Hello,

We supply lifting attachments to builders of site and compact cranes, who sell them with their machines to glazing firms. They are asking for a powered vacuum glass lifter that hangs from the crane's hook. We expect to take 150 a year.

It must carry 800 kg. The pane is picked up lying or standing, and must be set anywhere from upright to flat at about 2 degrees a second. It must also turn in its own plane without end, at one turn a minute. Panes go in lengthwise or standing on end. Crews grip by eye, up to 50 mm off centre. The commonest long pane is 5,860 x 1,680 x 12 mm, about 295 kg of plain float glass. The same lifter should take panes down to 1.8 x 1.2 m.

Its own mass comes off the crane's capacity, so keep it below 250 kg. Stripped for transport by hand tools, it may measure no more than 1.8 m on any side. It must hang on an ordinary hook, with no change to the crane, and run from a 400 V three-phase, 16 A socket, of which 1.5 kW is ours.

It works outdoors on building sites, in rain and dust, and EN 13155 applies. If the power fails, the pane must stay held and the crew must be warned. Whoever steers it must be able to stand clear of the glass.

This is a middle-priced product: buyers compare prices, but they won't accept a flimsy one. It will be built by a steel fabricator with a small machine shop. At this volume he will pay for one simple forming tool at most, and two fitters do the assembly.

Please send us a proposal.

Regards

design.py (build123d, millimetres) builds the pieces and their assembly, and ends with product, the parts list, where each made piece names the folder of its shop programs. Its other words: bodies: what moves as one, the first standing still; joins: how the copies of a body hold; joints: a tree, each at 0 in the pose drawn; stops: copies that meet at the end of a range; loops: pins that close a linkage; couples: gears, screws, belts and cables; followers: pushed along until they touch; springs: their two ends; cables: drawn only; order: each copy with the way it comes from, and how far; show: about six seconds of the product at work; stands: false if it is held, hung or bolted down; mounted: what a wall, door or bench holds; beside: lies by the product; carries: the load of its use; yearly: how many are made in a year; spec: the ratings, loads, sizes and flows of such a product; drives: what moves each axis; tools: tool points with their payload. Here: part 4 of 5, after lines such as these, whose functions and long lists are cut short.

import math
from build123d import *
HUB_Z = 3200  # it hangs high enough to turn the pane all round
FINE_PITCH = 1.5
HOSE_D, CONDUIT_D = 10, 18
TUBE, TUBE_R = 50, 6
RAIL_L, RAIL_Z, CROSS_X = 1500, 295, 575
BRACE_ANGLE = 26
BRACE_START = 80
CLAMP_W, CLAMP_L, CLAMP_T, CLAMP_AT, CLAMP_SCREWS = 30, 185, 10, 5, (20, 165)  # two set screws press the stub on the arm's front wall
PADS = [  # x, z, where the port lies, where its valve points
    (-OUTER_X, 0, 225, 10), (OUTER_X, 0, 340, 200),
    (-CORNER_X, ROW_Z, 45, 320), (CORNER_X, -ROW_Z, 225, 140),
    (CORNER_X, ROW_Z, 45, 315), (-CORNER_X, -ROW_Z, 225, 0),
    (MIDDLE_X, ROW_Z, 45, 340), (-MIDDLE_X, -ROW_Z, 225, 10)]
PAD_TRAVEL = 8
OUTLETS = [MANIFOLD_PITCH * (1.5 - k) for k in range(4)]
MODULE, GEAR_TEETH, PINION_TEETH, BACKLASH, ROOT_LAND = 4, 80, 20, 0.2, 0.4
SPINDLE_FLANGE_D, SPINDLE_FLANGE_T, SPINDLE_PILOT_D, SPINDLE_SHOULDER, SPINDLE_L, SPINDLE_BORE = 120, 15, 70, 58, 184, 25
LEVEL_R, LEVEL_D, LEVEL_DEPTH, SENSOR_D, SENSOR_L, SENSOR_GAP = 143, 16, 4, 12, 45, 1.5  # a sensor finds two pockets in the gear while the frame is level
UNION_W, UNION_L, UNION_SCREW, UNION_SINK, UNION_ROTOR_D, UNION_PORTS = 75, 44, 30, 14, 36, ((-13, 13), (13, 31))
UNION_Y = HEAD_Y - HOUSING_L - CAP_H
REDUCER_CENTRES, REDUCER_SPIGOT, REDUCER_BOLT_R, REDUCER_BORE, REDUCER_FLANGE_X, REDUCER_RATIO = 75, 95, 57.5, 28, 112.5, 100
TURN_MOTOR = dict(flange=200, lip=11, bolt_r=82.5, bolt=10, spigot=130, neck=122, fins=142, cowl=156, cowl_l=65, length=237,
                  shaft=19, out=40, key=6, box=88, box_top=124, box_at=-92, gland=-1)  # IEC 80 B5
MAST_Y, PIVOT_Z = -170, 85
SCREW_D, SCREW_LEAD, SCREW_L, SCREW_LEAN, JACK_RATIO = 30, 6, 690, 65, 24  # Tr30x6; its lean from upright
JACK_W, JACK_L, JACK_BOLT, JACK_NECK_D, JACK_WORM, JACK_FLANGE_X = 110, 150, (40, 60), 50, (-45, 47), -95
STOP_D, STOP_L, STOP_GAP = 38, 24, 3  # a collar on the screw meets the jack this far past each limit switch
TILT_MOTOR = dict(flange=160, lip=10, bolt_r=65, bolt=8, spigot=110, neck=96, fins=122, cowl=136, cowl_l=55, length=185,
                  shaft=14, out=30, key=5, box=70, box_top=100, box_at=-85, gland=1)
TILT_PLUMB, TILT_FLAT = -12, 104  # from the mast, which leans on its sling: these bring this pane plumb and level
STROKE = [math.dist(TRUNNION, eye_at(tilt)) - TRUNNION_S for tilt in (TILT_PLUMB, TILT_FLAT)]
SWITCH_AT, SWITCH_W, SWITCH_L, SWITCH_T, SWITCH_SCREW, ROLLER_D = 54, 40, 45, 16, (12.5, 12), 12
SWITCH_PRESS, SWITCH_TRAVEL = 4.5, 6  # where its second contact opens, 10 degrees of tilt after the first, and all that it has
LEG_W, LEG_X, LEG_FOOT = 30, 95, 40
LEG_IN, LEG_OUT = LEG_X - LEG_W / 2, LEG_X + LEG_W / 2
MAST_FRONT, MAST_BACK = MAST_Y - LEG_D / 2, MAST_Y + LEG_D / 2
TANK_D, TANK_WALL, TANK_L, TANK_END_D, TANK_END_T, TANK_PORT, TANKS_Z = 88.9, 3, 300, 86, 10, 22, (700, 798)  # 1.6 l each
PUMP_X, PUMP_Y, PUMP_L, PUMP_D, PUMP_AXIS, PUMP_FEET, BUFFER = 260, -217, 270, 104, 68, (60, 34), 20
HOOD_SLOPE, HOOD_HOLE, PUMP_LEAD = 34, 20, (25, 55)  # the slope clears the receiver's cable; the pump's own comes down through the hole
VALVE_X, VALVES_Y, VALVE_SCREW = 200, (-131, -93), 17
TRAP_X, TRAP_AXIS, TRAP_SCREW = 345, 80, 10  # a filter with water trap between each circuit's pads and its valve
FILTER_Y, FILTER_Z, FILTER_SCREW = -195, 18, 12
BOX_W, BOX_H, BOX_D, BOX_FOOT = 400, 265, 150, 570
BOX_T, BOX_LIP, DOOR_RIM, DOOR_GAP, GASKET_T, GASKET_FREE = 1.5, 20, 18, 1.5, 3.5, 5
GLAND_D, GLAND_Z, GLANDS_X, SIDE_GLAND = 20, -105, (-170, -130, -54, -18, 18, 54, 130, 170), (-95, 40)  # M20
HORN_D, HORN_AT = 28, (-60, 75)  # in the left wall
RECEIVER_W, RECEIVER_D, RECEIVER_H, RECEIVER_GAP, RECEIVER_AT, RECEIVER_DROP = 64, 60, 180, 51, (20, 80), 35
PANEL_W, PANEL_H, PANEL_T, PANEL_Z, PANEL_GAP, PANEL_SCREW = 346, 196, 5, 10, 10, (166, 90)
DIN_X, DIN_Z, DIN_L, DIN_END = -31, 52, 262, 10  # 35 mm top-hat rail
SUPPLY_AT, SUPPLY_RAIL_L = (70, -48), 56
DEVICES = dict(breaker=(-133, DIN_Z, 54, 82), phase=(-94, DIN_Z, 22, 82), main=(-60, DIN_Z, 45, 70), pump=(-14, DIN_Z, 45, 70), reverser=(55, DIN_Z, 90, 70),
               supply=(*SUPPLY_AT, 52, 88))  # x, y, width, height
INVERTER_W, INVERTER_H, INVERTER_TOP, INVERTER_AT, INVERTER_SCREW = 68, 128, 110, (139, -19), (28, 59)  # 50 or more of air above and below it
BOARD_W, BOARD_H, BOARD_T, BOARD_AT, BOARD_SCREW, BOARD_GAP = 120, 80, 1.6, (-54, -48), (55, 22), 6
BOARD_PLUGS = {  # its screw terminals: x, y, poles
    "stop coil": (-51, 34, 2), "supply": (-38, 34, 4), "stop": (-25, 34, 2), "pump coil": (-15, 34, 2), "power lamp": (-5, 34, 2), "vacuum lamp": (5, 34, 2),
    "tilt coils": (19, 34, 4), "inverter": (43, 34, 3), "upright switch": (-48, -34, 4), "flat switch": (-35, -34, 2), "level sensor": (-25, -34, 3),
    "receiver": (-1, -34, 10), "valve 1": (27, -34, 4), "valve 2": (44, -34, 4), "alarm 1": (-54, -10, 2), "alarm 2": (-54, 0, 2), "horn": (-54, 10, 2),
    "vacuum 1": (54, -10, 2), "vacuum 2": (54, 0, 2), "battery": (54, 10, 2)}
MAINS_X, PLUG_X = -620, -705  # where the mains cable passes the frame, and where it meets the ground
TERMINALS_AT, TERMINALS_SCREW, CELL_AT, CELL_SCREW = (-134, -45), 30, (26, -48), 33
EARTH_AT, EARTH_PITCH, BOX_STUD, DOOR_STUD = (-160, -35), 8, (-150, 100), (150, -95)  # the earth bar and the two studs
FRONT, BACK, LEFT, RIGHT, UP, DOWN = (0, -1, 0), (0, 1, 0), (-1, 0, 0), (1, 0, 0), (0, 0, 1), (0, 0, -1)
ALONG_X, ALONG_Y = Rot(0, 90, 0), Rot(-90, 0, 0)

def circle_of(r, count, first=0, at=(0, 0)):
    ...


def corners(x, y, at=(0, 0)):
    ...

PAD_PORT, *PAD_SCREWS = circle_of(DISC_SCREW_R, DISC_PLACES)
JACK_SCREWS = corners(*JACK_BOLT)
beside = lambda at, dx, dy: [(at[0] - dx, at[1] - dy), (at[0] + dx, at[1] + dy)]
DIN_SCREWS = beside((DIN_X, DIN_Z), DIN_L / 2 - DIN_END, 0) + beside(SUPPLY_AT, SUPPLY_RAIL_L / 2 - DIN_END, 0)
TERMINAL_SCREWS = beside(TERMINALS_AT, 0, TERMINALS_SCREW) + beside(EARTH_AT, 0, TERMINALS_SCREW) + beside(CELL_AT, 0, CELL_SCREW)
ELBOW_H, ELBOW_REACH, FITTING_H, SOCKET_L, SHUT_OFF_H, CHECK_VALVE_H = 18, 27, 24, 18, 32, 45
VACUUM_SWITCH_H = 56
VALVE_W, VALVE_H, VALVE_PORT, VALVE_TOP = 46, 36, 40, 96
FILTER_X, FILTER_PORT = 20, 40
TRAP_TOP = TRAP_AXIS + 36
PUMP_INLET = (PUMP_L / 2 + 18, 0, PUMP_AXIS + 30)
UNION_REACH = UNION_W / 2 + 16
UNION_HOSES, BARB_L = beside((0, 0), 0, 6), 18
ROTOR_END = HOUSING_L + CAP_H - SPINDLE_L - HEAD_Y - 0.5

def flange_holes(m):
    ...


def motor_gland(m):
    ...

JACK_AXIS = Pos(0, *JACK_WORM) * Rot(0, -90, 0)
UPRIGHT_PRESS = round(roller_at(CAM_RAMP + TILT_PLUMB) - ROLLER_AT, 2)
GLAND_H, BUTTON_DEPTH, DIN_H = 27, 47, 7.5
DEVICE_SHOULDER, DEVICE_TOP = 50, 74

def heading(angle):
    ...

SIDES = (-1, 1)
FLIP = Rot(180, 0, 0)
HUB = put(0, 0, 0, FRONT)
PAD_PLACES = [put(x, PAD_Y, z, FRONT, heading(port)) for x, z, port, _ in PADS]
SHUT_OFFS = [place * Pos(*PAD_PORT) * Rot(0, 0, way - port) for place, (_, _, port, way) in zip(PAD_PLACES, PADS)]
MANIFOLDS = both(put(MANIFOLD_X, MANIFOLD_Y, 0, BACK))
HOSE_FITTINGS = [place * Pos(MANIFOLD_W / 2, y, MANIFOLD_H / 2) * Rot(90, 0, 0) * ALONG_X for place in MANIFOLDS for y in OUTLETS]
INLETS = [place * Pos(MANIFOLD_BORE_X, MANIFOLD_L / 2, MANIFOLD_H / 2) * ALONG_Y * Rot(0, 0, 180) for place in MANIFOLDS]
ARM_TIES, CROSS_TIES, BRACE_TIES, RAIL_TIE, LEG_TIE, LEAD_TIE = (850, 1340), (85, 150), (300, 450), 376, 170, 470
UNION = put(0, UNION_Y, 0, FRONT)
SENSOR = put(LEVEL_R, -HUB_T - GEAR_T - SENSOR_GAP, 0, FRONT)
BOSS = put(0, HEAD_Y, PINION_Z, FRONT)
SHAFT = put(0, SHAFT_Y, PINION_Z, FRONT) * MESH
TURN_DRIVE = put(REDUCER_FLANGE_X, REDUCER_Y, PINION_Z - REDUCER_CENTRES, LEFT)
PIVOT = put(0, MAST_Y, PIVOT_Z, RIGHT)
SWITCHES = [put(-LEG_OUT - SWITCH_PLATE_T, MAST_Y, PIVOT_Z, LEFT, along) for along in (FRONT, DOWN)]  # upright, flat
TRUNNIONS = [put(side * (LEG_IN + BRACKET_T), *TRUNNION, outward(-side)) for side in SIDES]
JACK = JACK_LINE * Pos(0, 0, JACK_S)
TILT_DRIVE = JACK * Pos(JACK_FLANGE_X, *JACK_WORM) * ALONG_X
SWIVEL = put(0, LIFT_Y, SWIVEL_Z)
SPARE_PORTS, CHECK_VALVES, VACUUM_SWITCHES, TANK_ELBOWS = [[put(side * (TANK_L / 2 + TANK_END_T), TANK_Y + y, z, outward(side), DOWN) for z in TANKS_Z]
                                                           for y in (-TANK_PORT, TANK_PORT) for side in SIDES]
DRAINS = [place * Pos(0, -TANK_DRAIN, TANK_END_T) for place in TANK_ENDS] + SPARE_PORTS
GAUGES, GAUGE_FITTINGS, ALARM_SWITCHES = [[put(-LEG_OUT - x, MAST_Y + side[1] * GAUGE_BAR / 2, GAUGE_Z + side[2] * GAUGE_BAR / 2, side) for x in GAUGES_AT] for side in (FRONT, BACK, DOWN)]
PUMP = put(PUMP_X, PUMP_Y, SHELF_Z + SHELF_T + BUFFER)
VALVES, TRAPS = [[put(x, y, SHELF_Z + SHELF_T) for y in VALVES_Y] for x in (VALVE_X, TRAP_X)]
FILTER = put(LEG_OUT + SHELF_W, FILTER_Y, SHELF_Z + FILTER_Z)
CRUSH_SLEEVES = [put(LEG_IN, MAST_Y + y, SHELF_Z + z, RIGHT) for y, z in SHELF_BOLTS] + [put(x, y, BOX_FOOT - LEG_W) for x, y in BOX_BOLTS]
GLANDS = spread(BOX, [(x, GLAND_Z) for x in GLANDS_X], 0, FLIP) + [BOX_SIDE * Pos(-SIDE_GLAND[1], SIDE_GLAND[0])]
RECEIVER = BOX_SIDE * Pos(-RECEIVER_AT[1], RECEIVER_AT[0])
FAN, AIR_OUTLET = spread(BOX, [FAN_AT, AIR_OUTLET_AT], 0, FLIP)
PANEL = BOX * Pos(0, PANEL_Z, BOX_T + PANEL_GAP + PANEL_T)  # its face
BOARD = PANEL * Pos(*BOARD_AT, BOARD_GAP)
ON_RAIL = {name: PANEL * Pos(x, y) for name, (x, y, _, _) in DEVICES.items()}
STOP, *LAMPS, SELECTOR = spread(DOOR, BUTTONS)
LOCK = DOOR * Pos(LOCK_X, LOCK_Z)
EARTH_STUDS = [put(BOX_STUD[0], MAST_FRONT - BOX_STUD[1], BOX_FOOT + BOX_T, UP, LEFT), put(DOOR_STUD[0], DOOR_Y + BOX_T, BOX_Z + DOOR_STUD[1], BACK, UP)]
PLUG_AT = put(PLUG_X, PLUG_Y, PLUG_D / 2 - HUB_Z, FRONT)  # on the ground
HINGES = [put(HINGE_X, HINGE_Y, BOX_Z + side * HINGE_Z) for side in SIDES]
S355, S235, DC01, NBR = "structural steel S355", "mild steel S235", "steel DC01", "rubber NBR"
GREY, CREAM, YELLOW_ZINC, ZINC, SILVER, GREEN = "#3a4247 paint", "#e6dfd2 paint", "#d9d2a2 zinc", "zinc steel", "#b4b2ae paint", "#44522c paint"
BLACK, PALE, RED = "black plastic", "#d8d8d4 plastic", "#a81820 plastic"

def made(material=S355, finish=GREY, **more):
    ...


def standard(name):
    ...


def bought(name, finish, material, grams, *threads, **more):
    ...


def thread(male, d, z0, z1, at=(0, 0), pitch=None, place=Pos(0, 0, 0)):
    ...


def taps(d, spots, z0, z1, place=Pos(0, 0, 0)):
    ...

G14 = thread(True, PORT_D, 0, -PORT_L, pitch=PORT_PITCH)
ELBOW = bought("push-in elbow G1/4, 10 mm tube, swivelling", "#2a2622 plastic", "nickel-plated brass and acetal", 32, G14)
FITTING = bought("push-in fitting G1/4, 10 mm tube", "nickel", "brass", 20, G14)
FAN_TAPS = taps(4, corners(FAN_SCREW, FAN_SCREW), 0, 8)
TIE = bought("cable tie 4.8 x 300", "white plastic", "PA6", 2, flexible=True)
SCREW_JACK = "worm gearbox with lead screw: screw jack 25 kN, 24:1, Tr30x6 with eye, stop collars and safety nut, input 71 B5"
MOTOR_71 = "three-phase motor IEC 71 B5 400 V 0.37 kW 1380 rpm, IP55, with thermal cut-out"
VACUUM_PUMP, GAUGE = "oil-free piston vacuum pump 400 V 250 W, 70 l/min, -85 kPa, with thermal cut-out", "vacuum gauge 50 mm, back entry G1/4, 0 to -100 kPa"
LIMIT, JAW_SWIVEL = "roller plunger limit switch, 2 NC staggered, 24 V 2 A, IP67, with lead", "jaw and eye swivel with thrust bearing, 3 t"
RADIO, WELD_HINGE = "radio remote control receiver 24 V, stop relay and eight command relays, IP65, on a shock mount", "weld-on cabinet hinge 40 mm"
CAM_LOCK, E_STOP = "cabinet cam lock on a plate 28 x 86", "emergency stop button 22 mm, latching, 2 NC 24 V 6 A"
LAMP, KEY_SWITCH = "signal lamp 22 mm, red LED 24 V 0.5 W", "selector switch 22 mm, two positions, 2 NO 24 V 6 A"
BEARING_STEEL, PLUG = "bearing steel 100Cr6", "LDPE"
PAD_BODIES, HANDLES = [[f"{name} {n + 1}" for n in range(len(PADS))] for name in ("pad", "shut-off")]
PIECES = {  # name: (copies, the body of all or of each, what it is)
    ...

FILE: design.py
    "Pivot bush": (2, "mast", bought("oil-soaked bronze collar bearing 30 x 38 x 30", "bronze", "sintered bronze", 100)),
    "Limit cam": (2, "head", made(S235, ZINC)),
    "Cam screw": (2, "head", standard("ISO4762 M5x16")),
    "Limit switch": (2, "mast", bought(LIMIT, "#2c3034 paint", "zinc", 110)),
    "Limit switch plunger": (2, ["upright plunger", "flat plunger"], bought(LIMIT, "steel", "stainless steel 304", 12)),
    "Switch screw": (4, "mast", standard("ISO4762 M4x20")),
    "Cradle plate": (1, "cradle", made()),
    "Cradle ear": (2, "cradle", made()),
    "Trunnion bush": (2, "cradle", bought("wrapped composite bush 20 x 23 x 15", "bronze", "steel, bronze and PTFE", 11)),
    "Trunnion pin": (2, "mast", made("alloy steel 42CrMo4", "steel")),
    "Trunnion circlip": (2, "mast", bought("shaft circlip DIN 471 20 x 1.2, groove 19 x 1.3", "blackened steel", "spring steel", 1.3, flexible=True)),
    "Eye pin": (1, "head", made("alloy steel 42CrMo4", "steel")),
    "Eye circlip": (1, "head", bought("shaft circlip DIN 471 20 x 1.2, groove 19 x 1.3", "blackened steel", "spring steel", 1.3, flexible=True)),
    "Keeper screw": (3, ["mast", "mast", "head"], standard("ISO4762 M5x12")),
    "Jack case": (1, "cradle", bought(SCREW_JACK, GREEN, "cast iron", 5200, *taps(10, JACK_SCREWS, 0, 16),
                                      *taps(8, flange_holes(TILT_MOTOR), -JACK_FLANGE_X, -JACK_FLANGE_X - 11, JACK_AXIS))),
    "Jack wheel": (1, "jack wheel", bought(SCREW_JACK, "bronze", "phosphor bronze", 930)),
    "Jack worm": (1, "tilt rotor", bought(SCREW_JACK, "ground steel", "case-hardening steel 16MnCr5", 410)),
    "Jack screw": (1, "jack screw", bought(SCREW_JACK, "blackened steel", "steel C45", 3600)),
    "Eye bush": (1, "jack screw", bought("wrapped composite bush 20 x 23 x 40", "bronze", "steel, bronze and PTFE", 30)),
    "Jack thrust bearing": (2, "cradle", bought(SCREW_JACK, "ground steel", BEARING_STEEL, 300)),
    "Jack worm bearing": (2, "cradle", bought(SCREW_JACK, "ground steel", BEARING_STEEL, 70)),
    "Cradle screw": (4, "cradle", standard("ISO4762 M10x30")),
    "Tilt motor housing": (1, "cradle", bought(MOTOR_71, SILVER, "aluminium A380", 1900)),
    "Tilt motor stator": (1, "cradle", bought(MOTOR_71, "copper", "electrical steel and copper", 2600)),
    "Tilt motor rotor": (1, "tilt rotor", bought(MOTOR_71, "steel", "steel", 1300)),
    "Tilt motor cowl": (1, "cradle", bought(MOTOR_71, "#c6c6c8 paint", "steel", 220)),
    "Tilt motor bolt": (4, "cradle", standard("ISO4017 M8x20")),
    "Left leg": (1, "mast", made()),
    "Right leg": (1, "mast", made()),
    "Leg boss": (2, "mast", made()),
    "Jack bracket": (2, "mast", made()),
    "Trunnion boss": (2, "mast", made()),
    "Crush sleeve": (len(CRUSH_SLEEVES), "mast", made(S235)),
    "Bracket tie": (1, "mast", made()),
    "Yoke": (1, "mast", made()),
    "Lifting plate": (1, "mast", made()),
    "Switch plate": (1, "mast", made(S235)),
    "Box arm": (2, "mast", made(S235)),
    "Leg plug": (4, "mast", bought("ribbed tube plug 80 x 30", "#30363a plastic", PLUG, 15)),
    "Box arm plug": (2, "mast", bought("ribbed tube plug 30 x 30", "#30363a plastic", PLUG, 6)),
    "Conduit tie": (1, "mast", TIE),
    "Lead tie": (1, "mast", TIE),
    "Swivel jaw": (1, "mast", bought(JAW_SWIVEL, ZINC, "forged alloy steel", 1500)),
    "Swivel eye": (1, "sling", bought(JAW_SWIVEL, ZINC, "forged alloy steel", 1500)),
    "Swivel bolt": (1, "mast", bought(JAW_SWIVEL, ZINC, "forged alloy steel", 540, thread(True, 24, -26, -50, pitch=3))),
    "Swivel nut": (1, "mast", bought("self-locking nut M24 of the swivel", ZINC, "steel", 100, thread(False, 24, 0, 19, pitch=3))),
    "Sling": (1, "sling", bought("polyester webbing sling EN 1492-1, 60 mm, 2 t", "#d8bf92 fabric", "fabric", 600)),
    "Mains plug": (1, "sling", bought("industrial plug IEC 60309, five poles, 400 V 16 A, IP44", RED, "PA6", 190)),
    "Handset": (1, "sling", bought("radio remote control handset, paired with the receiver, stop button and eight keys, IP65, with its cells", "#e8482c plastic", "PA6-GF30", 260)),
    "Tank tube": (2, "mast", made(S235)),
    "Tank end": (4, "mast", made(S235)),
    "Gauge bar": (1, "mast", made(S235)),
    "Vacuum gauge": (2, "mast", bought(GAUGE, "#202020 paint", "steel and brass", 90, G14)),
    "Gauge dial": (2, "mast", bought(GAUGE, "white paint", "aluminium", 3)),
    "Gauge fitting": (2, "mast", FITTING),
    "Alarm switch": (2, "mast", bought("vacuum switch G1/4, 24 V 1 A, closed while the vacuum is -70 kPa or better, with lead", "brass", "brass", 85, G14)),
    "Vacuum switch": (2, "mast", bought("vacuum switch G1/4, 24 V 1 A, closes at -73 kPa, opens at -78 kPa, with lead", "brass", "brass", 85, G14)),
    "Check valve": (2, "mast", bought("push-in check valve G1/4 for vacuum, 10 mm tube", "nickel", "brass", 40, G14)),
    "Tank elbow": (2, "mast", ELBOW),
    "Drain plug": (len(DRAINS), "mast", bought("socket plug G1/4 with captive seal", "nickel", "brass", 11, G14)),
    "Pump shelf": (1, "mast", made(S355, "#17181c paint")),
    "Shelf rib": (1, "mast", made(S355, "#17181c paint")),
    "Shelf bolt": (3, "mast", standard("ISO4017 M8x45")),
    "Shelf nut": (3, "mast", standard("ISO7040 M8")),
    "Pump buffer": (4, "mast", bought("rubber buffer 20 x 20, M6 stud and tapped end", "black rubber", "rubber NR", 18, thread(True, 6, BUFFER, BUFFER + 10), thread(False, 6, 0, 8))),
    "Buffer screw": (2, "mast", dict(bought="ISO7380 M6x10", finish="blackened steel")),
    "Pump hood": (1, "mast", made(S355, "#17181c paint")),
    "Hood screw": (2, "mast", dict(bought="ISO7380 M6x12", finish="blackened steel")),  # they hold the pump's front buffers too
    "Pump motor": (1, "mast", bought(VACUUM_PUMP, "#4b463c paint", "steel", 3900, *taps(6, corners(*PUMP_FEET), 0, 10))),
    "Pump cowl": (1, "mast", bought(VACUUM_PUMP, "#b9ad94 paint", "aluminium", 500)),
    "Pump head": (1, "mast", bought(VACUUM_PUMP, "aluminium", "aluminium A380", 1300)),
    "Release valve": (2, "mast", bought("bistable 3/2 solenoid valve for vacuum, two coils 24 V 5 W, 10 mm tube", BLACK, "aluminium", 290, *taps(4, beside((0, 0), VALVE_SCREW, 0), 0, 8))),
    "Line filter": (2, "mast", bought("vacuum filter 10 um with water trap and gauge branch, on its bracket, 10 mm tube", "#77736c plastic", "PC", 150, *taps(4, beside((0, 0), TRAP_SCREW, 0), 0, 8))),
    "Valve screw": (8, "mast", dict(bought="ISO7045 M4x10", finish="blackened steel")),
    "Filter": (1, "mast", bought("vacuum filter with water trap, 10 mm tube", "#77736c plastic", "PC", 120, *taps(4, beside((0, 0), 0, FILTER_SCREW), 0, 8, ALONG_X))),
    "Filter screw": (2, "mast", standard("ISO7045 M4x10")),
    "Box body": (1, "mast", made(DC01, CREAM)),
    "Box lip": (2, "mast", made(S235, CREAM)),
    "Box bolt": (4, "mast", standard("ISO4017 M8x45")),
    "Box nut": (4, "mast", standard("ISO7040 M8")),
    "Gland": (len(GLANDS), "mast", bought("cable gland M20x1.5 with strain relief and an insert for its leads, IP68", BLACK, "PA6", 11, thread(True, GLAND_D, 0, -9, pitch=FINE_PITCH))),
    "Gland nut": (len(GLANDS), "mast", bought("hex lock nut M20x1.5, 24 across flats, 3 high", "nickel", "brass", 5, thread(False, GLAND_D, 0, 3, pitch=FINE_PITCH))),
    "Receiver case": (1, "mast", bought(RADIO, "#4a3a36 plastic", "PA6-GF30", 620, thread(False, 8, 0, 12))),
    "Receiver lid": (1, "mast", bought(RADIO, "#e8482c plastic", "PA6-GF30", 110)),
    "Receiver bolt": (1, "mast", standard("ISO4017 M8x12")),
    "Horn": (1, "mast", bought("piezo siren for panel mounting, 6 to 28 V 20 mA, 105 dB at 1 m, IP65", BLACK, "PA6", 25, thread(True, HORN_D, 0, -10, pitch=1))),
    "Horn nut": (1, "mast", bought("hex lock nut M28x1, 32 across flats, 3 high", BLACK, "PA6", 1, thread(False, HORN_D, 0, 3, pitch=1))),
    "Filter fan": (1, "mast", bought("filter fan 24 V 2 W, 60 mm, 19 m3/h, IP54, with rain hood", PALE, "ABS V0", 140, *FAN_TAPS)),
    "Outlet filter": (1, "mast", bought("outlet filter 60 mm, IP54, with rain hood", PALE, "ABS V0", 75, *FAN_TAPS)),
    "Fan screw": (8, "mast", standard("ISO7045 M4x8")),
    "Panel standoff": (4, "mast", bought("hexagon standoff M4 x 10, tapped through", "nickel", "brass", 3, thread(False, 4, 0, PANEL_GAP))),
    "Standoff screw": (4, "mast", standard("ISO7045 M4x6")),
    "Panel screw": (4, "mast", standard("ISO7045 M4x10")),
    "Mounting panel": (1, "mast", made("aluminium 6061-T6", "aluminium")),
    "Top-hat rail": (1, "mast", bought(f"top-hat rail EN 60715 35 x 7.5, {DIN_L} long", ZINC, "steel", 82)),
    "Supply rail": (1, "mast", bought(f"top-hat rail EN 60715 35 x 7.5, {SUPPLY_RAIL_L} long", ZINC, "steel", 18)),
    "Rail screw": (len(DIN_SCREWS), "mast", standard("ISO7045 M4x6")),
    "Earth bar": (1, "mast", bought("earth bar, six screw terminals", "brass", "brass", 45)),
    "Earth stud": (2, ["mast", "door"], bought("weld stud M5 x 10, ISO 13918 PT, steel 4.8, copper plated", "copper", S235, 1.4, thread(True, 5, 2, 10))),
    "Earth lug": (2, ["mast", "door"], bought("ring terminal M5, 1.5 mm2, earth", "tin", "copper", 1)),
    "Earth nut": (2, ["mast", "door"], standard("ISO7040 M5")),
    "Circuit breaker": (1, "mast", bought("circuit breaker, three poles, 400 V C6 A, for top-hat rail", PALE, "PA6 V0", 330)),
    "Phase relay": (1, "mast", bought("phase sequence and phase loss relay 400 V, contact 24 V 5 A, for top-hat rail", PALE, "PA6 V0", 100)),
    "Stop contactor": (1, "mast", bought("contactor 400 V 9 A, coil 24 V 3 W with an off-delay of 1 s, for top-hat rail", PALE, "PA6 V0", 230)),
    "Pump contactor": (1, "mast", bought("contactor 400 V 9 A, coil 24 V 3 W, for top-hat rail", PALE, "PA6 V0", 230)),
    "Reversing contactor": (1, "mast", bought("interlocked reversing contactor pair 400 V 9 A, coils 24 V 3 W, for top-hat rail", PALE, "PA6 V0", 480)),
    "Power supply": (1, "mast", bought("power supply 400 V to 24 V 2.5 A 60 W, fused, for top-hat rail", PALE, "PC V0", 380)),
    "Inverter": (1, "mast", bought("frequency inverter 230 V, one phase in, three phases 2.6 A out, 68 x 128 x 110, with motor protection", "#3a3c40 plastic", "PC-ABS V0", 800)),
    "Inverter screw": (2, "mast", standard("ISO7045 M4x8")),
    "Terminal strip": (1, "mast", bought("terminal strip, five poles, 450 V 24 A", "#8a8c90 plastic", "PA6 V0", 40)),
    "Alarm battery": (1, "mast", bought("9 V alkaline battery 6LR61 in a holder", BLACK, "ABS", 60)),
    "Terminal screw": (len(TERMINAL_SCREWS), "mast", standard("ISO7045 M3x8")),
    "Board spacer": (6, "mast", bought(f"spacer sleeve 3.2 x 6 x {BOARD_GAP}", "white plastic", "PA6", 0.2)),
    "Vacuum board": (1, "mast", made("FR4", "green")),
    "Board screw": (6, "mast", standard("ISO7045 M3x12")),
    "Body hinge leaf": (2, "mast", bought(WELD_HINGE, CREAM, S235, 22)),
    "Door hinge leaf": (2, "door", bought(WELD_HINGE, CREAM, S235, 13)),
    "Hinge pin": (2, "mast", bought(WELD_HINGE, "brass", "brass", 7)),
    "Box door": (1, "door", made(DC01, CREAM)),
    "Door gasket": (1, "door", made("foam", "black foam")),
    "Lock barrel": (1, "door", bought(CAM_LOCK, "#dcdcd6 paint", "zinc", 70)),
    "Lock cam": (1, "lock", bought(CAM_LOCK, "chrome", "steel", 22)),
    "Lock screw": (2, "door", standard("TAPPING 2.9x9.5")),
    "Stop button body": (1, "door", bought(E_STOP, "chrome", "zinc", 55, thread(True, 22, 0, -10, pitch=1))),
    "Stop button head": (1, "stop button", bought(E_STOP, RED, "PA6", 8)),
    "Lamp body": (2, "door", bought(LAMP, "#c8c4bc plastic", "PA6", 15, thread(True, 22, 0, -10, pitch=1))),
    "Lamp lens": (2, "door", bought(LAMP, RED, "PC", 4)),
    "Selector body": (1, "door", bought(KEY_SWITCH, "chrome", "zinc", 50, thread(True, 22, 0, -10, pitch=1))),
    "Selector knob": (1, "selector", bought(KEY_SWITCH, BLACK, "PA6", 5)),
    "Button nut": (4, "door", bought("hex lock nut M22x1, 26 across flats, 2.5 high", "nickel", "brass", 4, thread(False, 22, 0, 2.5, pitch=1))),
}


def copies(*names):
    """Every copy of these pieces; a name with its number stands for that one copy."""
    return [copy for name in names for copy in ([f"{name}-{n + 1}" for n in range(PIECES[name][0])] if name in PIECES else [name])]


def numbered(name, start, end):
    return ", ".join(copies(name)[start - 1:end])


BODIES = {"sling": []}
for name, (count, body, _) in PIECES.items():
    for n, copy in enumerate(copies(name)):
        BODIES.setdefault(body if isinstance(body, str) else body[n], []).append(copy)


def join(kind, these, those):
    """Each copy of the first with its own copy of the second, or all of them with the only one."""
    these, those = copies(*these.split(", ")), copies(*those.split(", "))
    return [[a, those[n * len(those) // len(these)], kind] for n, a in enumerate(these)]


JOINS = [
    # MIG fillet welds: frame and arms
    *join("weld", "Cross member", "Rail-1"), *join("weld", "Cross member", "Rail-2"), *join("weld", "Brace", "Rail"),
    *join("weld", "Brace-1, Brace-4, Brace-2, Brace-3", "Cross member"), *join("weld", "Brace", "Hub plate"), *join("weld", "Brace", "Hub ring"),
    *join("weld", "Arm stub", "Cross member"), *join("weld", "Clamp strip", "Arm"), *join("weld", "Pad lug-1, Pad lug-6", "Arm"),
    *join("weld", ", ".join(f"Pad lug-{n}" for n in (2, 3, 4, 5, 7, 8, 9, 10)), "Rail"), *join("weld", "Pad stem", "Pad disc"),
    # head, guard and cradle
    *join("weld", "Spindle housing, Pinion boss, Head cheek, Tilt lever", "Head plate"), *join("weld", "Head cheek, Tilt lever", "Pivot sleeve"),
    *join("weld", "Head cheek", "Spindle housing"), *join("weld", "Head cheek", "Reducer plate"),
    *join("weld", "Guard band", "Guard plate"), *join("weld", "Cradle ear", "Cradle plate"),
    # mast with its tanks and shelf; the welds of the crush sleeves are dressed flush
    *join("weld", "Left leg, Right leg, Lifting plate", "Yoke"), *join("weld", "Leg boss", "Left leg, Right leg"), *join("weld", "Jack bracket", "Left leg, Right leg"),
    *join("weld", "Trunnion boss", "Jack bracket"), *join("weld", "Shelf rib", "Pump shelf"),
    *join("weld", numbered("Crush sleeve", 1, 3), "Right leg"), *join("weld", numbered("Crush sleeve", 4, 7), "Box arm"),
    *join("weld", "Jack bracket", "Bracket tie"), *join("weld", "Box arm", "Left leg, Right leg"), *join("weld", "Switch plate, Gauge bar", "Left leg"),
    *join("weld", "Tank tube", "Left leg"), *join("weld", "Tank tube", "Right leg"), *join("weld", "Tank end-1, Tank end-3, Tank end-2, Tank end-4", "Tank tube"),
    # TIG and stud welds on the box. The corner seams of body and door are welded shut too; they are drawn open, as they come off the brake
    *join("weld", "Box lip, Body hinge leaf", "Box body"), *join("weld", "Door hinge leaf", "Box door"), *join("weld", "Earth stud", "Box body, Box door"),
    *join("overmould", "Pad seal", "Seal ring"), *join("glue", "Door gasket", "Box door"),
    *join("press", "Frame plug-1, Frame plug-5, Frame plug-2, Frame plug-4, Frame plug-3, Frame plug-6", "Rail-2, Rail-2, Rail-1, Rail-1, Arm"),
    *join("press", "Leg plug", "Left leg, Right leg, Left leg, Right leg"), *join("press", "Box arm plug", "Box arm"),
    *join("press", "Pivot bush", "Leg boss"), *join("press", "Trunnion bush", "Cradle ear"), *join("press", "Eye bush", "Jack screw"),
    *join("press", "Spindle bearing outer ring, Spindle seal", "Spindle housing"),
    *join("press", "Pinion bearing inner ring", "Pinion shaft"),
    # Keys (P9 slots), dowel (m6), spring pin and hinge pins are drawn at their nominal sizes
    *join("press", "Cross pin", "Pivot sleeve"), *join("press", "Hinge pin", "Body hinge leaf"), *join("press", "Pinion key, Reducer key", "Pinion shaft"), *join("press", "Hub dowel", "Gear"),
    *join("snap", "Pinion circlip", "Pinion shaft"), *join("snap", "Bore circlip", "Pinion boss"), *join("snap", "Eye circlip", "Eye pin"),
    *join("snap", "Trunnion circlip", "Trunnion pin"),
    *join("snap", "Circuit breaker, Phase relay, Stop contactor, Pump contactor, Reversing contactor", "Top-hat rail"), *join("snap", "Power supply", "Supply rail"),
    *join("tie", "Hose tie", ", ".join(f"Arm-{n}, Arm-{n}, Cross member-{n}, Cross member-{n}, Brace-{6 - 2 * n}, Brace-{6 - 2 * n}, Rail-{n}" for n in (1, 2))),
    *join("tie", "Lead tie, Conduit tie", "Left leg, Right leg"),
]


# ---------------------------------------------------------------- motion

def spot(place, x=0, y=0, z=0):
    return [round(v, 3) for v in (place * Pos(x, y, z)).position]


def way(place, x=0, y=0, z=1):
    return [round(v, 6) for v in (place * Pos(x, y, z)).position - place.position]


def joint(name, on, moves, place, kind="hinge", axis=(0, 0, 1), **more):
    return dict(name=name, type=kind, on=on, moves=moves, at=spot(place), axis=way(place, *axis), **more)


JACK_RANGE = [round(STROKE[0] - STOP_GAP, 2), round(STROKE[1] + STOP_GAP, 2)]
JOINTS = [
    # The mast is drawn plumb. On its sling it leans until the load is under the hook, with this pane by 12 degrees one way upright and by 11 the
    # other way flat; the tilt's range takes both out. At 800 kg an upright pane keeps a lean of 2.7 degrees, away from sling and swivel
    joint("swing", "sling", "mast", SWIVEL, holds_by="hand"),
    joint("tilt", "mast", "head", PIVOT, axis=(0, 0, -1), range=[TILT_PLUMB, TILT_FLAT]),
    joint("rotate", "head", "frame", HUB),
    joint("pinion", "head", "pinion", BOSS),
    joint("rotation rotor", "head", "rotation rotor", TURN_DRIVE),
    joint("cradle", "mast", "cradle", TRUNNIONS[0], range=[-31, 1]),
    joint("jack screw", "cradle", "jack screw", JACK, "slide", (0, 0, -1), range=JACK_RANGE),
    joint("jack wheel", "cradle", "jack wheel", JACK),
    joint("tilt rotor", "cradle", "tilt rotor", TILT_DRIVE),
    joint("upright switch", "mast", "upright plunger", SWITCHES[0] * Pos(0, SWITCH_AT, SWITCH_T / 2), "slide", (0, 1, 0), range=[-UPRIGHT_PRESS, SWITCH_TRAVEL - UPRIGHT_PRESS]),
    joint("flat switch", "mast", "flat plunger", SWITCHES[1] * Pos(0, SWITCH_AT, SWITCH_T / 2), "slide", (0, 1, 0), range=[0, SWITCH_TRAVEL]),
    # A pad can also turn on its round stem, as far as its hose lets it
    *[joint(body, "frame", body, place, "slide", range=[0, PAD_TRAVEL]) for body, place in zip(PAD_BODIES, PAD_PLACES)],
    *[joint(body, PAD_BODIES[n], body, place * Pos(0, 0, SHUT_OFF_H), range=[0, 90], holds_by=[f"Shut-off handle-{n + 1}", f"Shut-off valve-{n + 1}"])
      for n, (body, place) in enumerate(zip(HANDLES, SHUT_OFFS))],
    joint("stop button", "door", "stop button", STOP, "slide", (0, 0, -1), range=[0, 4], holds_by=["Stop button head-1", "Stop button body-1"]),
    joint("selector", "door", "selector", SELECTOR, range=[0, 90], holds_by=["Selector knob-1", "Selector body-1"]),
    joint("door", "mast", "door", HINGES[0], range=[0, 100], holds_by="hand", after={"lock": 90}),
    joint("lock", "door", "lock", LOCK, range=[0, 90], holds_by=["Lock cam-1", "Lock barrel-1"]),
]
COUPLES = [
    dict(follows="pinion", drive="rotate", ratio=-GEAR_TEETH / PINION_TEETH, between=["Pinion-1", "Gear-1"]),
    dict(follows="rotation rotor", drive="pinion", ratio=REDUCER_RATIO, between=["Reducer worm-1", "Reducer wheel-1"], unit=True),
    dict(follows="jack wheel", drive="jack screw", ratio=360 / SCREW_LEAD, between=["Jack wheel-1", "Jack screw-1"], unit=True),
    dict(follows="tilt rotor", drive="jack wheel", ratio=JACK_RATIO, between=["Jack worm-1", "Jack wheel-1"], unit=True),
]


# ---------------------------------------------------------------- order of assembly

def fit(names, side, travel=40, **more):
    return {"put": copies(*names.split(", ")), "from": list(side), "travel": travel, **more}


def each(name, sides, travel=40):
    return [fit(copy, side, travel) for copy, side in zip(copies(name), sides)]


def lead_in(copy, *moves):
    return {"put": [copy], "path": [list(move) for move in moves]}


def flange_bolts(name, place, m):
    """They come in beside the motor's ribs."""
    return [lead_in(copy, Vector(way(place)) * -26, way(place, x, y, 0)) for copy, (x, y) in zip(copies(name), flange_holes(m))]


def first(name):
    return {"put": copies(name)}


def group(name, *steps):
    return {"group": name, "steps": list(steps)}


def pad_unit(n):
    own = lambda name: f"{name}-{n}"
    seven = lambda name: numbered(name, len(PAD_SCREWS) * (n - 1) + 1, len(PAD_SCREWS) * n)
    return group(f"pad {n}", first(own("Pad disc")), fit(own("Pad stem"), FRONT),
                 group(f"seal {n}", first(own("Seal ring")), fit(own("Pad seal"), BACK), fit(seven("Seal washer"), FRONT)), fit(f"@seal {n}", BACK),
                 fit(seven("Pad screw"), FRONT), fit(own("Shut-off valve") + ", " + own("Shut-off handle"), FRONT))


def manifold_unit(n):
    """Its fittings are screwed in on the bench."""
    fittings = numbered("Hose fitting", len(OUTLETS) * (n - 1) + 1, len(OUTLETS) * n)
    return group(f"manifold {n}", first(f"Manifold-{n}"), fit(f"Manifold elbow-{n}", way(INLETS[n - 1])), fit(fittings, way(MANIFOLDS[n - 1], 1, 0, 0)))


def earthing(n):
    return [lead_in(f"Earth {part}-{n}", way(EARTH_STUDS[n - 1], z=BOX_LIP + 5), *[(0, -BOX_D, 0)] * (n == 1)) for part in ("stud", "lug", "nut")]


OUT_OF_JACK, INTO_JACK, ACROSS = way(JACK), way(JACK, z=-1), (LEFT, RIGHT)
ORDER = [
    # The mast is welded and painted
    first("Yoke"), fit("Lifting plate", RIGHT, 110), fit("Left leg", LEFT), fit("Jack bracket-1", RIGHT), fit("Bracket tie", RIGHT), fit("Jack bracket-2", RIGHT),
    fit("Right leg", RIGHT), *each("Leg boss", ACROSS), *each("Trunnion boss", ACROSS), fit(numbered("Crush sleeve", 1, 3), RIGHT),
    fit("Switch plate, Gauge bar", LEFT), fit("Box arm", FRONT), fit(numbered("Crush sleeve", 4, 7), UP), fit("Tank tube", BACK),
    *each("Tank end", (LEFT, LEFT, RIGHT, RIGHT)), *each("Leg plug", (DOWN, DOWN, UP, UP)), fit("Box arm plug", FRONT), *each("Pivot bush", ACROSS[::-1]),
    # The head takes the bearings, the reducer and the pinion, and is pinned to the mast
    group("head", first("Head plate"), fit("Spindle housing", FRONT), fit("Pinion boss", FRONT), fit("Tilt lever", UP, 100), *each("Head cheek", ACROSS),
          fit("Pivot sleeve", RIGHT, 160), fit("Reducer plate", FRONT),
          fit("Spindle bearing outer ring-1, Spindle bearing inner ring-1", BACK), fit("Spindle seal", BACK),
          group("pinion shaft", first("Pinion shaft"), fit("Pinion bearing outer ring, Pinion bearing inner ring", BACK, 70),
                fit("Pinion key, Reducer key", way(SHAFT, 1, 0, 0), 15)),
          fit("@pinion shaft", BACK, 220), fit("Bore circlip", BACK, 50),
          fit("Reducer case, Reducer wheel, Reducer worm, Reducer wheel bearing, Reducer worm bearing, Reducer seal", FRONT, 125), fit("Reducer screw", BACK),
          group("guard", first("Guard plate"), fit("Guard band", BACK), fit("Guard standoff", BACK), fit(numbered("Cover screw", 1, 4), FRONT),
                fit("Level sensor", FRONT), *each("Sensor nut", (FRONT, BACK), 50)),
          fit("@guard", BACK, 50), fit("Guard screw", BACK), fit("Pinion", BACK, 50), fit("Pinion circlip", BACK, 10)),
    fit("@head", BACK, 160), fit("Pivot pin", LEFT, 240), fit("Cross pin", FRONT, 55), *each("Limit cam", (LEFT, LEFT)), fit("Cam screw", LEFT),
    fit("Limit switch, Limit switch plunger", LEFT), fit("Switch screw", LEFT),
    fit("Rotation motor housing, Rotation motor stator, Rotation motor rotor, Rotation motor cowl", RIGHT, 50),
    *flange_bolts("Rotation motor washer", TURN_DRIVE, TURN_MOTOR), *flange_bolts("Rotation motor bolt", TURN_DRIVE, TURN_MOTOR),
    # The jack goes into its cradle, and both between the brackets
    group("jack", first("Cradle plate"), fit("Cradle ear", INTO_JACK), *each("Trunnion bush", ACROSS),
          fit("Jack case, Jack wheel, Jack worm, Jack screw, Jack thrust bearing, Jack worm bearing", OUT_OF_JACK, 220), fit("Cradle screw", INTO_JACK),
          fit("Eye bush", LEFT, 45)),
    fit("@jack", OUT_OF_JACK, 200), *each("Trunnion pin", ACROSS, 50), *each("Trunnion circlip", ACROSS[::-1], 8), fit("Eye pin", LEFT, 80), fit("Eye circlip", RIGHT, 8),
    *each("Keeper screw", (LEFT, RIGHT, LEFT), 20),
    fit("Tilt motor housing, Tilt motor stator, Tilt motor rotor, Tilt motor cowl", LEFT), *flange_bolts("Tilt motor bolt", TILT_DRIVE, TILT_MOTOR),
    # The frame is welded and painted, takes gear and spindle, and goes into the head
    group("frame", first("Rail-1"), fit("Cross member", DOWN), fit("Rail-2", DOWN), fit("Brace", FRONT, 60), fit("Hub plate", FRONT), fit("Hub ring", BACK),
          *each("Arm stub", ACROSS[::-1]), fit(", ".join(f"Pad lug-{n}" for n in (2, 3, 4, 5, 7, 8, 9, 10)), BACK),
          fit("Spindle", BACK, 250), fit("Gear", FRONT, 180), fit("Hub dowel", BACK, 80), fit("Hub screw", BACK, 100)),
    fit("@frame", BACK, 190), fit("Spindle bearing outer ring-2, Spindle bearing inner ring-2", FRONT, 45), fit("Spindle nut", FRONT, 20),
    *each("Guard cover", ACROSS[::-1], 200), fit(numbered("Cover screw", 5, 8), BACK, 70),
    fit("Bearing cap", FRONT, 20), fit("Cap screw", FRONT), fit("Rotary union body, Rotary union rotor", FRONT, 40), fit("Union screw", FRONT, 45),

    *[step for n, side in ((1, RIGHT), (2, LEFT)) for step in (
        group(f"arm {n}", first(f"Arm-{n}"), fit(f"Pad lug-{5 * n - 4}, Clamp strip-{n}", BACK)), fit(f"@arm {n}", side, 200))],
    fit("Arm bolt", DOWN, 85), fit("Arm nut", UP), fit("Clamp screw", BACK), *each("Frame plug", [RIGHT] * 3 + [LEFT] * 3),
    manifold_unit(1), manifold_unit(2), fit("@manifold 1", BACK), fit("@manifold 2", BACK), fit("Manifold washer", BACK), fit("Manifold screw", BACK),
    # Pads
    fit("Pad guide", BACK), fit("Guide nut", FRONT), fit("Pad spring", BACK), *[pad_unit(n + 1) for n in range(len(PADS))],
    *[fit("@" + body, BACK, 100) for body in PAD_BODIES], fit("Stem washer", FRONT), fit("Stem nut", FRONT),
    # Vacuum supply
    *[fit(f"Vacuum gauge-{n}, Gauge dial-{n}", FRONT) for n in (1, 2)], fit("Gauge fitting", BACK), fit("Alarm switch", DOWN),
    fit("Vacuum switch", LEFT), fit("Check valve", RIGHT), fit("Tank elbow", RIGHT), *each("Drain plug", map(way, DRAINS)),
    group("shelf", first("Pump shelf"), fit("Shelf rib", UP, 90)), fit("@shelf", RIGHT),
    fit("Shelf bolt", RIGHT, 50), fit("Shelf nut", LEFT, 15), fit("Filter", RIGHT), fit("Filter screw", LEFT, 15),
    fit("Release valve, Line filter", UP), fit("Valve screw", DOWN),
    group("pump", {"put": copies("Pump motor", "Pump cowl", "Pump head")}, fit("Pump buffer", DOWN)), fit("@pump", UP, 50), fit("Buffer screw", DOWN),
    fit("Pump hood", FRONT, 150), fit("Hood screw", DOWN),
    # The control box and its panel are built on the bench
    group("box", first("Box body"), fit("Box lip", FRONT), fit("Body hinge leaf", RIGHT), *earthing(1), *each("Gland", map(way, GLANDS)),
          *[lead_in(copy, way(place, z=-20), (-0.1 * spot(place)[0], 0, 40), (0, -BOX_D, 0)) for copy, place in zip(copies("Gland nut"), GLANDS)],
          fit("Horn", LEFT), lead_in("Horn nut-1", (40, 0, 0), (0, -BOX_D, 0)),
          fit("Receiver case, Receiver lid", RIGHT), lead_in("Receiver bolt-1", (-40, 0, 0), (0, -BOX_D, 0)), fit("Panel standoff", FRONT, 150),
          fit("Standoff screw", BACK), fit("Filter fan, Outlet filter", BACK), fit("Fan screw", FRONT, 150)),
    fit("@box", FRONT, 160), fit("Box bolt", DOWN, 50), *[lead_in(copy, (0, 0, BOX_LIP + 5), (0, -BOX_D, 0)) for copy in copies("Box nut")],
    group("panel", first("Mounting panel"), fit("Top-hat rail, Supply rail, Inverter, Earth bar, Terminal strip, Alarm battery, Board spacer", FRONT), fit("Rail screw, Inverter screw, Terminal screw", FRONT),
          fit("Vacuum board", FRONT), fit("Board screw", FRONT), fit("Circuit breaker, Phase relay, Stop contactor, Pump contactor, Reversing contactor, Power supply", FRONT)),
    fit("@panel", FRONT, 150), fit("Panel screw", FRONT),
    group("door", first("Box door"), fit("Door hinge leaf", RIGHT), *earthing(2), fit("Door gasket", BACK),
          fit("Stop button body, Stop button head, Lamp body, Lamp lens, Selector body, Selector knob", FRONT, 50), fit("Button nut", BACK, 50)),
    fit("@door", FRONT, 60), fit("Hinge pin", UP, 45),
    fit("Lock barrel, Lock cam", FRONT, 15, turn=dict(at=spot(LOCK), axis=way(LOCK), angle=90)), fit("Lock screw", FRONT),
    {"put": copies("Hose tie", "Conduit tie", "Lead tie"), "in_place": "tied"},
    fit("Swivel jaw, Swivel eye", UP, 80), fit("Swivel bolt", RIGHT, 80), fit("Swivel nut", LEFT), {"put": copies("Sling"), "in_place": "threaded"},
    fit("Mains plug, Handset", UP), fit("Pane", BACK),
]


# ---------------------------------------------------------------- hoses and cables

def run(d, finish, *route):
    """A hose or cable through these places, measured from the hub; a body's name holds for the places after it."""
    points = []
    for item in route:
        if isinstance(item, str):
            body = item
        else:
            points.append((body, Vector(item)))
    through = []
    for k, (body, at) in enumerate(points):
        before, after = at - points[max(k - 1, 0)][1], points[min(k + 1, len(points) - 1)][1] - at
        ahead = sum((leg / leg.length ** 2 for leg in (before, after) if leg.length), Vector()).normalized()
        through.append([body, [round(v, 1) for v in at + Vector(0, 0, HUB_Z)], [round(v, 3) for v in ahead]])
    return dict(d=d, finish=finish, through=through)


def on(place, x=0, y=0, z=0):
    return (place * Pos(x, y, z)).position - Vector(0, 0, HUB_Z)


def out_of(place, mouth, depth=SOCKET_L - 1, x=0, y=0):
    """From the floor of a socket along its z, and straight on for a little."""
    return [on(place, x, y, z) for z in (mouth - depth, mouth, mouth + 6)]


def into(*socket, **where):
    return out_of(*socket, **where)[::-1]


def turned(route):
    return [(-x, y, -z) for x, y, z in route]


HOSE, CABLE, WIRE = "#ddd3c0 plastic", "#1c1a18 rubber", "#6a6c70 plastic"
LYING = TUBE + HOSE_D / 2 + 0.5  # a hose on the back of a tube
on_brace = lambda s: Vector(heading(180 - BRACE_ANGLE)) * (BRACE_START + s) + Vector(0, LYING, 0)
OVER_CLAMP = LYING + CLAMP_T + 6
# Each circuit holds one arm's pad and three of the frame's, whose middle lies within 100 of the hub. Within its lip, 286 across, a pad pulls
# 4.7 kN at -73 kPa, where the pump starts, and 4.5 kN at the alarm's -70. With a friction of 0.5 all eight hold twice the rated 800 kg at every tilt.
# One circuit alone holds that load 1.15 times upright, 1.03 times partway and 1.5 times flat: where each must hold twice the load, as on a building
# site (EN 13155), a pane over 410 kg takes securing straps as well.
TO_ARM = [(200, 72, 75), (205, 72, 130), (150, 72, 185), (0, 70, 195), (-190, 64, 150), *[on_brace(s) for s in (BRACE_TIES[0] - 40, *BRACE_TIES, BRACE_TIES[1] + 20)], (-552, LYING, 232),
          *[(-CROSS_X, LYING, z) for z in (175, *CROSS_TIES[::-1], 65)], (-600, OVER_CLAMP - 3, 16), *[(-x, OVER_CLAMP, 0) for x in (660, 780)],
          *[(-x, LYING, 0) for x in (ARM_TIES[0] - 8, *ARM_TIES, 1370)], (-1470, 72, -30)]
TO_RAIL = [(232, 84, 20), (264, 78, 150), (285, 62, 262), (345, LYING, RAIL_Z), (RAIL_TIE, LYING, RAIL_Z), (RAIL_TIE + 16, LYING, RAIL_Z)]
TO_CORNER = [(215, 72, -85), (305, 72, -220), (410, 78, -330)]
PAD_HOSES = [  # the manifolds' fitting, way
    (4, TO_ARM), (8, turned(TO_ARM[:-1]) + [(1470, 72, -38), (1580, 86, -68)]), (5, turned(TO_CORNER)), (1, TO_CORNER),
    (2, TO_RAIL + [(500, LYING + 1, RAIL_Z), (600, 70, RAIL_Z), (690, 72, 298), (778, 84, 355)]), (6, turned(TO_RAIL) + [(-450, 64, -325), (-510, 80, -405), (-600, 86, -454)]),
    (3, [(235, 66, 42), (335, 66, 140), (430, 70, 265), (425, 82, 385)]), (7, [(-218, 66, -48), (-222, 70, -160), (-125, 80, -300), (-140, 86, -420)])]
elbow_port = lambda place: (place * Pos(0, 0, ELBOW_H) * ALONG_X, ELBOW_REACH)
side_port = lambda place, high, side, reach: (place * Pos(0, 0, high) * Rot(0, side * 90, 0), reach)
valve_port = lambda n, side: side_port(VALVES[n], VALVE_H / 2, side, VALVE_PORT)
trap_port = lambda n, side: side_port(TRAPS[n], TRAP_AXIS, side, FILTER_PORT)
union_port = lambda n: (UNION * Pos(0, *UNION_PORTS[n]) * ALONG_X, UNION_REACH)
filter_port = lambda n: (FILTER * Pos(FILTER_X + 20 * n - 10, 0) * ALONG_Y, FILTER_PORT)
hose = lambda *route: run(HOSE_D, HOSE, *route)
HOSES = [hose("frame", *out_of(HOSE_FITTINGS[fitting - 1], FITTING_H), *route, body, *into(*elbow_port(valve))) for (fitting, route), body, valve in zip(PAD_HOSES, PAD_BODIES, SHUT_OFFS)]
HOSES += [hose("frame", *[(0, y, z) for y in (UNION_Y + ROTOR_END + 1, UNION_Y + ROTOR_END + 2 * BARB_L, 0, SPINDLE_FLANGE_T)], (-z, 60, 7 * z), (-7 * z, 74, 14.5 * z), *into(*elbow_port(inlet)))
          for (_, z), inlet in zip(UNION_HOSES, INLETS)]
# Pump, filter, and for each circuit: check valve, tank, release valve, line filter, union. Gauge and alarm switch branch off at the line filter, on the pads' side of the valve
HOSES += [
    hose("mast", *out_of(PUMP * Pos(0, 0, PUMP_INLET[2]) * ALONG_X, PUMP_INLET[0]), (462, -212, 475), (474, -200, 425), *into(FILTER * Pos(FILTER_X, 0) * ALONG_X, FILTER_PORT)),
    hose("mast", *out_of(*filter_port(0)), (385, -100, 404), (385, -70, 455), (362, -72, 590), (285, -100, 685), *into(CHECK_VALVES[0], CHECK_VALVE_H)),
    hose("mast", *out_of(*filter_port(1)), (405, -100, 404), (405, -70, 455), (385, -75, 650), (295, -102, 782), *into(CHECK_VALVES[1], CHECK_VALVE_H)),
    hose("mast", *out_of(*elbow_port(TANK_ELBOWS[0])), (160, -95, 600), (131, -126, 510), (126, -129, 432), *into(*valve_port(0, -1))),
    hose("mast", *out_of(*elbow_port(TANK_ELBOWS[1])), (200, -58, 715), (198, -62, 630), (146, -92, 540), (124, -93, 432), *into(*valve_port(1, -1))),
    *[hose("mast", *out_of(*valve_port(n, 1))[:2], *into(*trap_port(n, -1))[1:]) for n in (0, 1)],
    hose("mast", *out_of(*trap_port(0, 1)), (440, -142, 428), (460, -200, 320), (400, -218, 190), (300, -222, 85), "head", (150, -230, 18), *into(*union_port(1))),
    hose("mast", *out_of(*trap_port(1, 1)), (447, -112, 436), (464, -184, 334), (403, -205, 198), (304, -208, 72), "head", (156, -208, -8), *into(*union_port(0))),
    hose("mast", *out_of(TRAPS[0], TRAP_TOP), (318, -118, 542), (220, -76, 540), (100, -70, 530), (-90, -78, 520), *into(GAUGE_FITTINGS[0], FITTING_H)),
    hose("mast", *out_of(TRAPS[1], TRAP_TOP), (322, -84, 548), (220, -62, 550), (100, -64, 544), (-145, -72, 530), *into(GAUGE_FITTINGS[1], FITTING_H)),
]

in_box = lambda x, y, high: on(PANEL, x, y, high)


def screw(name, side, k, lift=20):
    """Terminal k in the upper (1) or lower (-1) row of a device on the rail, and the wire's way out of it."""
    _, _, w, h = DEVICES[name]
    return out_of(ON_RAIL[name], DEVICE_SHOULDER + lift - 12, lift - 7, 11 * (k - (w // 11 - 1) / 2), side * (h / 2 - 6))


def plug(name, high=9, x=0, y=0):
    at = BOARD_PLUGS[name]
    return out_of(BOARD, BOARD_T + high + 5, 5, at[0] + x, at[1] + y)


def strip(column, row):
    return out_of(PANEL * Pos(*TERMINALS_AT), 24, 10, 12 * column - 6, 10 * row - 20)


def gland(n, x=0, y=0):
    """Out of the box through a gland."""
    return [on(GLANDS[n], x, y, z) for z in (-18, -9, GLAND_H, GLAND_H + 8)]


def control(place, x):
    return ["door", *into(place * FLIP, BUTTON_DEPTH + 2, 2, x)[1:]]


def motor_lead(place, m):
    x, y, z = motor_gland(m)
    return into(place * Pos(0, y, z) * Rot(0, m["gland"] * 90, 0), abs(x) + 6, 6)


def inverter(x, high):
    """Its terminals face the floor of the box."""
    return out_of(PANEL * Pos(INVERTER_AT[0] + x, INVERTER_AT[1], high) * Rot(90, 0, 0), INVERTER_H / 2 + 3, 3)


def switch_lead(n):
    return into(SWITCHES[n] * Pos(0, 0, SWITCH_T / 2) * ALONG_Y, SWITCH_AT + SWITCH_L + 14, 4)


def earth(k):
    return out_of(PANEL * Pos(*EARTH_AT), 16, 11, 0, EARTH_PITCH * (k - 2.5))


def earth_lug(n):
    return into(EARTH_STUDS[n] * Pos(0, 0, 3.8) * Rot(90, 0, 0), 25, 3)


def to_door(k):
    """Wire k of the bundle that loops to the door at its hinges."""
    s = 4.5 * k
    return [in_box(50, s - 70, 94), in_box(100, s - 70, 114), in_box(158, s - 70, 115), in_box(188 - s, -41, 118), "door", in_box(158, -12 - s, 123)]


BESIDE_LEG = LEG_OUT + CONDUIT_D / 2 + 0.5
DOWN_THE_LEG = [(BESIDE_LEG, MAST_Y, z) for z in (240, LEG_TIE + 15, LEG_TIE - 15)] + [(130, MAST_Y, PIVOT_Z + 10)]  # it bends on the tilt's axis, inside the hoses' sweep
THREE_LEADS = circle_of(3.2, 3, 90)

# Rails
#   400 V three-phase with neutral, 6 A: plug, five-core cable 1.5 mm2, terminal strip, circuit breaker.
#     Tilt motor 1.1 A: stop contactor, reversing contactors, black lead. Rotation motor 2.6 A in delta: stop contactor, inverter on 230 V, lead in the grey conduit.
#     The inverter's neutral and earth come straight from the terminal strip. Each contactor is fed at its upper row, and its load hangs on the lower.
#     Pump 0.8 A: pump contactor, which no stop cuts. Both worm drives lock themselves, so there is no brake, and no encoder.
#     Earth: from the terminal strip to the earth bar on the panel, and from there to the studs of box and door and into each motor's lead.
#   24 V, 2.5 A: power supply, fan, selector, vacuum board (fuse 2 A), and a black 0 V lead from the board back to the supply. From the board's terminals:
#     Stop: the door's button feeds the receiver, so it ends every command, the release too, and the handset must then be started anew. The receiver's stop relay
#       (the handset's stop button, or loss of signal) and the phase relay feed the stop contactor, which drops 1 s later, when the inverter has ramped down.
#     Commands: the receiver's relays work the reversing coils through the limit switches, the inverter's two inputs and both release valves.
#       The release coils are switched on both poles, by two buttons, so that no single bridge vents the pads.
#     Leaning back: past -2 degrees an arm could meet the mast. There the upright switch's first contact opens, and rotation and further tilt work only
#       through the level sensor, that is with the frame level; its second contact ends the tilt.
#     Pump: either tank's switch starts it at -73 kPa and lets it stop at -78, without any signal.
#     Alarm: the switches on the pads' side, in series, hold a relay while both circuits have -70 kPa or more. Let go, by a leak, a valve that hasn't
#       shifted, a broken lead or loss of power, it lights the low-vacuum lamp and, from a grip until the next release, sounds the horn. The other lamp shows power.
#   9 V, 30 mA: the alarm battery (fuse 0.2 A) feeds the horn when the 24 V rail fails. The release valves keep their position without power.
CABLES = HOSES + [
    run(11, CABLE, "mast", *strip(0, 0)[1:], in_box(-150, -92, 58), *gland(0), (-222, -132, 598), (-320, -140, 586), (-450, -108, 470), "head", (-590, -36, 385),
        (MAINS_X, -25, 280), (MAINS_X, -25, -400), (MAINS_X, -25, -900), "sling", (PLUG_X, -25, -2700), (PLUG_X, -150, -3120), *into(PLUG_AT * FLIP, 40, 40)),
    run(8, CABLE, "mast", *screw("reverser", -1, 0), in_box(8, -8, 84), in_box(-34, -62, 84), in_box(-52, -106, 58), *gland(2), (-62, -132, 565),
        *[(-LEG_X, MAST_BACK + 4.5, LEAD_TIE + z) for z in (15, -15)], (-118, -128, 400), (-130, -165, 310), (-155, -205, 320),
        "cradle", (-177, -250, 362), *motor_lead(TILT_DRIVE, TILT_MOTOR)),
    run(8, CABLE, "mast", *inverter(-12, 75), in_box(108, -120, 72), in_box(66, -120, 48), *gland(5)[:3]),
    run(CONDUIT_D, "#77797a plastic", "mast", *[on(GLANDS[5], z=GLAND_H + z) for z in (0, 8)], (62, -126, 565), (85, -118, 480), (97, -117, 385), (122, -126, 318), *DOWN_THE_LEG,
        "head", (138, -168, 10), (150, -195, -85), (165, -285, -160), (196, -338, -315), *motor_lead(TURN_DRIVE, TURN_MOTOR)),
    run(8, CABLE, "mast", *screw("pump", -1, 0), in_box(-14, -6, 96), in_box(24, -50, 100), in_box(60, -104, 96), in_box(130, -130, 84), in_box(166, -120, 44), *gland(7),
        (205, -140, 594), (275, -160, 565), *into(PUMP * Pos(*PUMP_LEAD), PUMP_AXIS + 50, 5)),
    run(8, CABLE, "mast", *plug("receiver"), in_box(-36, -96, 52), in_box(30, -103, 48), in_box(90, -103, 30), in_box(150, -102, 24), *gland(8), (255, -252, 575), (262, -268, 535),
        *into(RECEIVER * Pos(0, -RECEIVER_DROP, RECEIVER_GAP + 17) * Rot(90, 0, 0), RECEIVER_H / 2 + 25, 3)),
    *[run(5, CABLE, "mast", *plug(f"{name} switch"), in_box(-82 - 6 * side, -104 - 3 * side, 40), in_box(-42, -130 - 3 * side, 32), *gland(3, 3 * side), (-30 + 4 * side, -135, 560),
          (-66 + 3 * side, -122, 440), (-100 + 3 * side, -124, 300), *route, *switch_lead(n))
      for n, name, side, route in ((0, "upright", 1, [(-112, -124, 275), (-118, -140, 250)]), (1, "flat", -1, [(-117, -127, 283), (-124, -165, 255), (-123, -260, 190), (-123, -312, 120)]))],
    *[run(5, CABLE, "mast", *plug(f"alarm {n + 1}"), in_box(-114 - 3 * side, -72, 42 + 4 * side), in_box(-127 - 3 * side, -106, 32 + 4 * side), *gland(1, -3 * side), (-160 - 3 * side, -146 - 3 * side, 575),
          (-169 - 4 * side, -140, 500), (-169 - 14 * side, -146, 428), *into(ALARM_SWITCHES[n], VACUUM_SWITCH_H + 4, 4)) for n, side in enumerate(SIDES)],
    *[run(5, CABLE, "mast", *plug(f"vacuum {n + 1}"), in_box(8 + 3 * side, -76, 40 + 4 * side), in_box(16 + 3 * side, -108, 26 + 4 * side), *gland(4, *THREE_LEADS[n + 1]),
          (-30, -112 + 3 * side, 615), (-200, -70 + 4 * side, 615), (-258 - 12 * side, -64 + 4 * side, z - 35), *into(VACUUM_SWITCHES[n], VACUUM_SWITCH_H + 4, 4))
      for n, (side, z) in enumerate(zip(SIDES, TANKS_Z))],
    run(4, CABLE, "mast", *plug("level sensor"), in_box(-66, -98, 68), in_box(-20, -122, 62), in_box(12, -124, 30), *gland(4, *THREE_LEADS[0]), (34, -125, 560), (72, -106, 470), (96, -103, 375), (134, -116, 308),
        *[(x + 14, y, z) for x, y, z in DOWN_THE_LEG], "head", (152, -160, 25), *into(SENSOR, SENSOR_L + 4, 4)),
    *[run(5, CABLE, "mast", *plug(f"valve {n + 1}"), in_box(12, -97 + 3 * side, 60 - 4 * side), in_box(60, -111 + 3 * side, 62), in_box(112, -113 + 3 * side, 40), *gland(6, 0, -3 * side), (166, -136 + 7 * side, 574), (198, y, 520),
          *into(VALVES[n], VALVE_TOP + 4, 4)) for n, (side, y) in enumerate(zip(SIDES, VALVES_Y))],
    # Inside the box
    *[run(2.5, "green-yellow plastic", "mast", *earth(k), *route) for k, route in enumerate((
        [in_box(-168, -74, 34), in_box(-160, -112, 30), *earth_lug(0)],
        [in_box(-146, -51, 40), *strip(0, 1)[::-1]],
        [in_box(-146, -46, 66), in_box(-100, -104, 66), in_box(-64, -115, 34), *gland(2, -5)[:2]],
        [in_box(-146, -40, 76), in_box(-80, -112, 76), in_box(20, -128, 56), in_box(46, -119, 28), *gland(5, -5)[:2]],
        [in_box(-146, -34, 88), in_box(-80, -116, 86), in_box(60, -133, 70), in_box(166, -132, 50), *gland(7, 5)[:2]],
        [in_box(-146, -28, 98), in_box(-70, -108, 100), in_box(40, -116, 110), in_box(130, -120, 110), in_box(170, -110, 112),  # it crosses to the door at the hinges
         "door", in_box(156, -88, 120), in_box(114, -87, 122), in_box(104, -99, 125), *earth_lug(1)]))],
    *[run(2, colour, "mast", *screw("supply", -1, 2 + k), in_box(98, -96 + 3 * k, 72), in_box(112, -91 + 3 * k, 50), in_box(165, -90 + 3 * k, 40), in_box(182 - 3 * k, -72, 14), in_box(180 - 3 * k, -48, -8),
          in_box(168, -37 - 3 * k, -11), on(FAN, 13, 1.5 + 3 * k - 3, 1)) for k, colour in enumerate(("red plastic", "black plastic"))],
    run(5, CABLE, "mast", *strip(1, 4), in_box(-130, -8, 62), *screw("breaker", -1, 1)[::-1]),
    *[run(5, CABLE, "mast", *screw(a, side, j), in_box(x, y, high), *screw(b, side, k)[::-1]) for a, j, b, k, side, x, y, high in (
        ("breaker", 3, "phase", 0, 1, -108, 88, 74), ("phase", 1, "main", 0, 1, -82, 86, 74), ("main", 1, "pump", 0, 1, -48, 86, 80),
        ("phase", 1, "main", 0, -1, -82, 19, 74))],
    run(5, CABLE, "mast", *screw("main", -1, 2), in_box(-44, 48, 100), in_box(-34, 84, 96), in_box(10, 92, 86), *screw("reverser", 1, 0)[::-1]),
    run(5, CABLE, "mast", *screw("pump", 1, 3), in_box(24, 76, 84), in_box(46, 40, 88), in_box(53, 6, 80), *screw("supply", 1, 0)[::-1]),
    run(5, CABLE, "mast", *screw("main", -1, 1), in_box(-46, 10, 96), in_box(20, 4, 104), in_box(78, -30, 86), in_box(98, -76, 92), in_box(116, -104, 98), *inverter(0, 98)[::-1]),
    run(4, WIRE, "mast", *screw("supply", -1, 1), in_box(70, -80, 90), *to_door(0)[1:], in_box(96, -14, 118), in_box(62, -30, 112), in_box(30, -62, 106), in_box(22, -78, 88), in_box(18, -78, 68), *control(SELECTOR, 4)),
    *[run(4, WIRE, "mast", *plug(name), in_box(BOARD_AT[0] + BOARD_PLUGS[name][0] + 14, -36 + 4.5 * k, 56), in_box(10, -54 + 4.5 * k, 70), *to_door(k + 1), *route, *control(place, x))
      for k, (name, route, place, x) in enumerate((
        ("supply", [in_box(90, -17, 124), in_box(20, -36, 118), in_box(-20, -68, 94), in_box(-18, -78, 68)], SELECTOR, -4),
        ("stop", [in_box(118, -12, 127), in_box(30, 4, 124), in_box(-50, 22, 116), in_box(-84, 42, 84)], STOP, 0),
        ("power lamp", [in_box(128, -14, 117), in_box(44, 26, 112), in_box(14, 44, 84)], LAMPS[0], 0),
        ("vacuum lamp", [in_box(140, -24, 114), in_box(118, 4, 114), in_box(88, 28, 108), in_box(88, 44, 84)], LAMPS[1], 0)))],
    *[run(4, WIRE, "mast", *plug(name), in_box(x, -2, 66), *screw(device, -1, k)[::-1]) for name, device, k, x in (
        ("stop coil", "phase", 0, -102), ("pump coil", "pump", 2, -44), ("tilt coils", "reverser", 4, 20))],
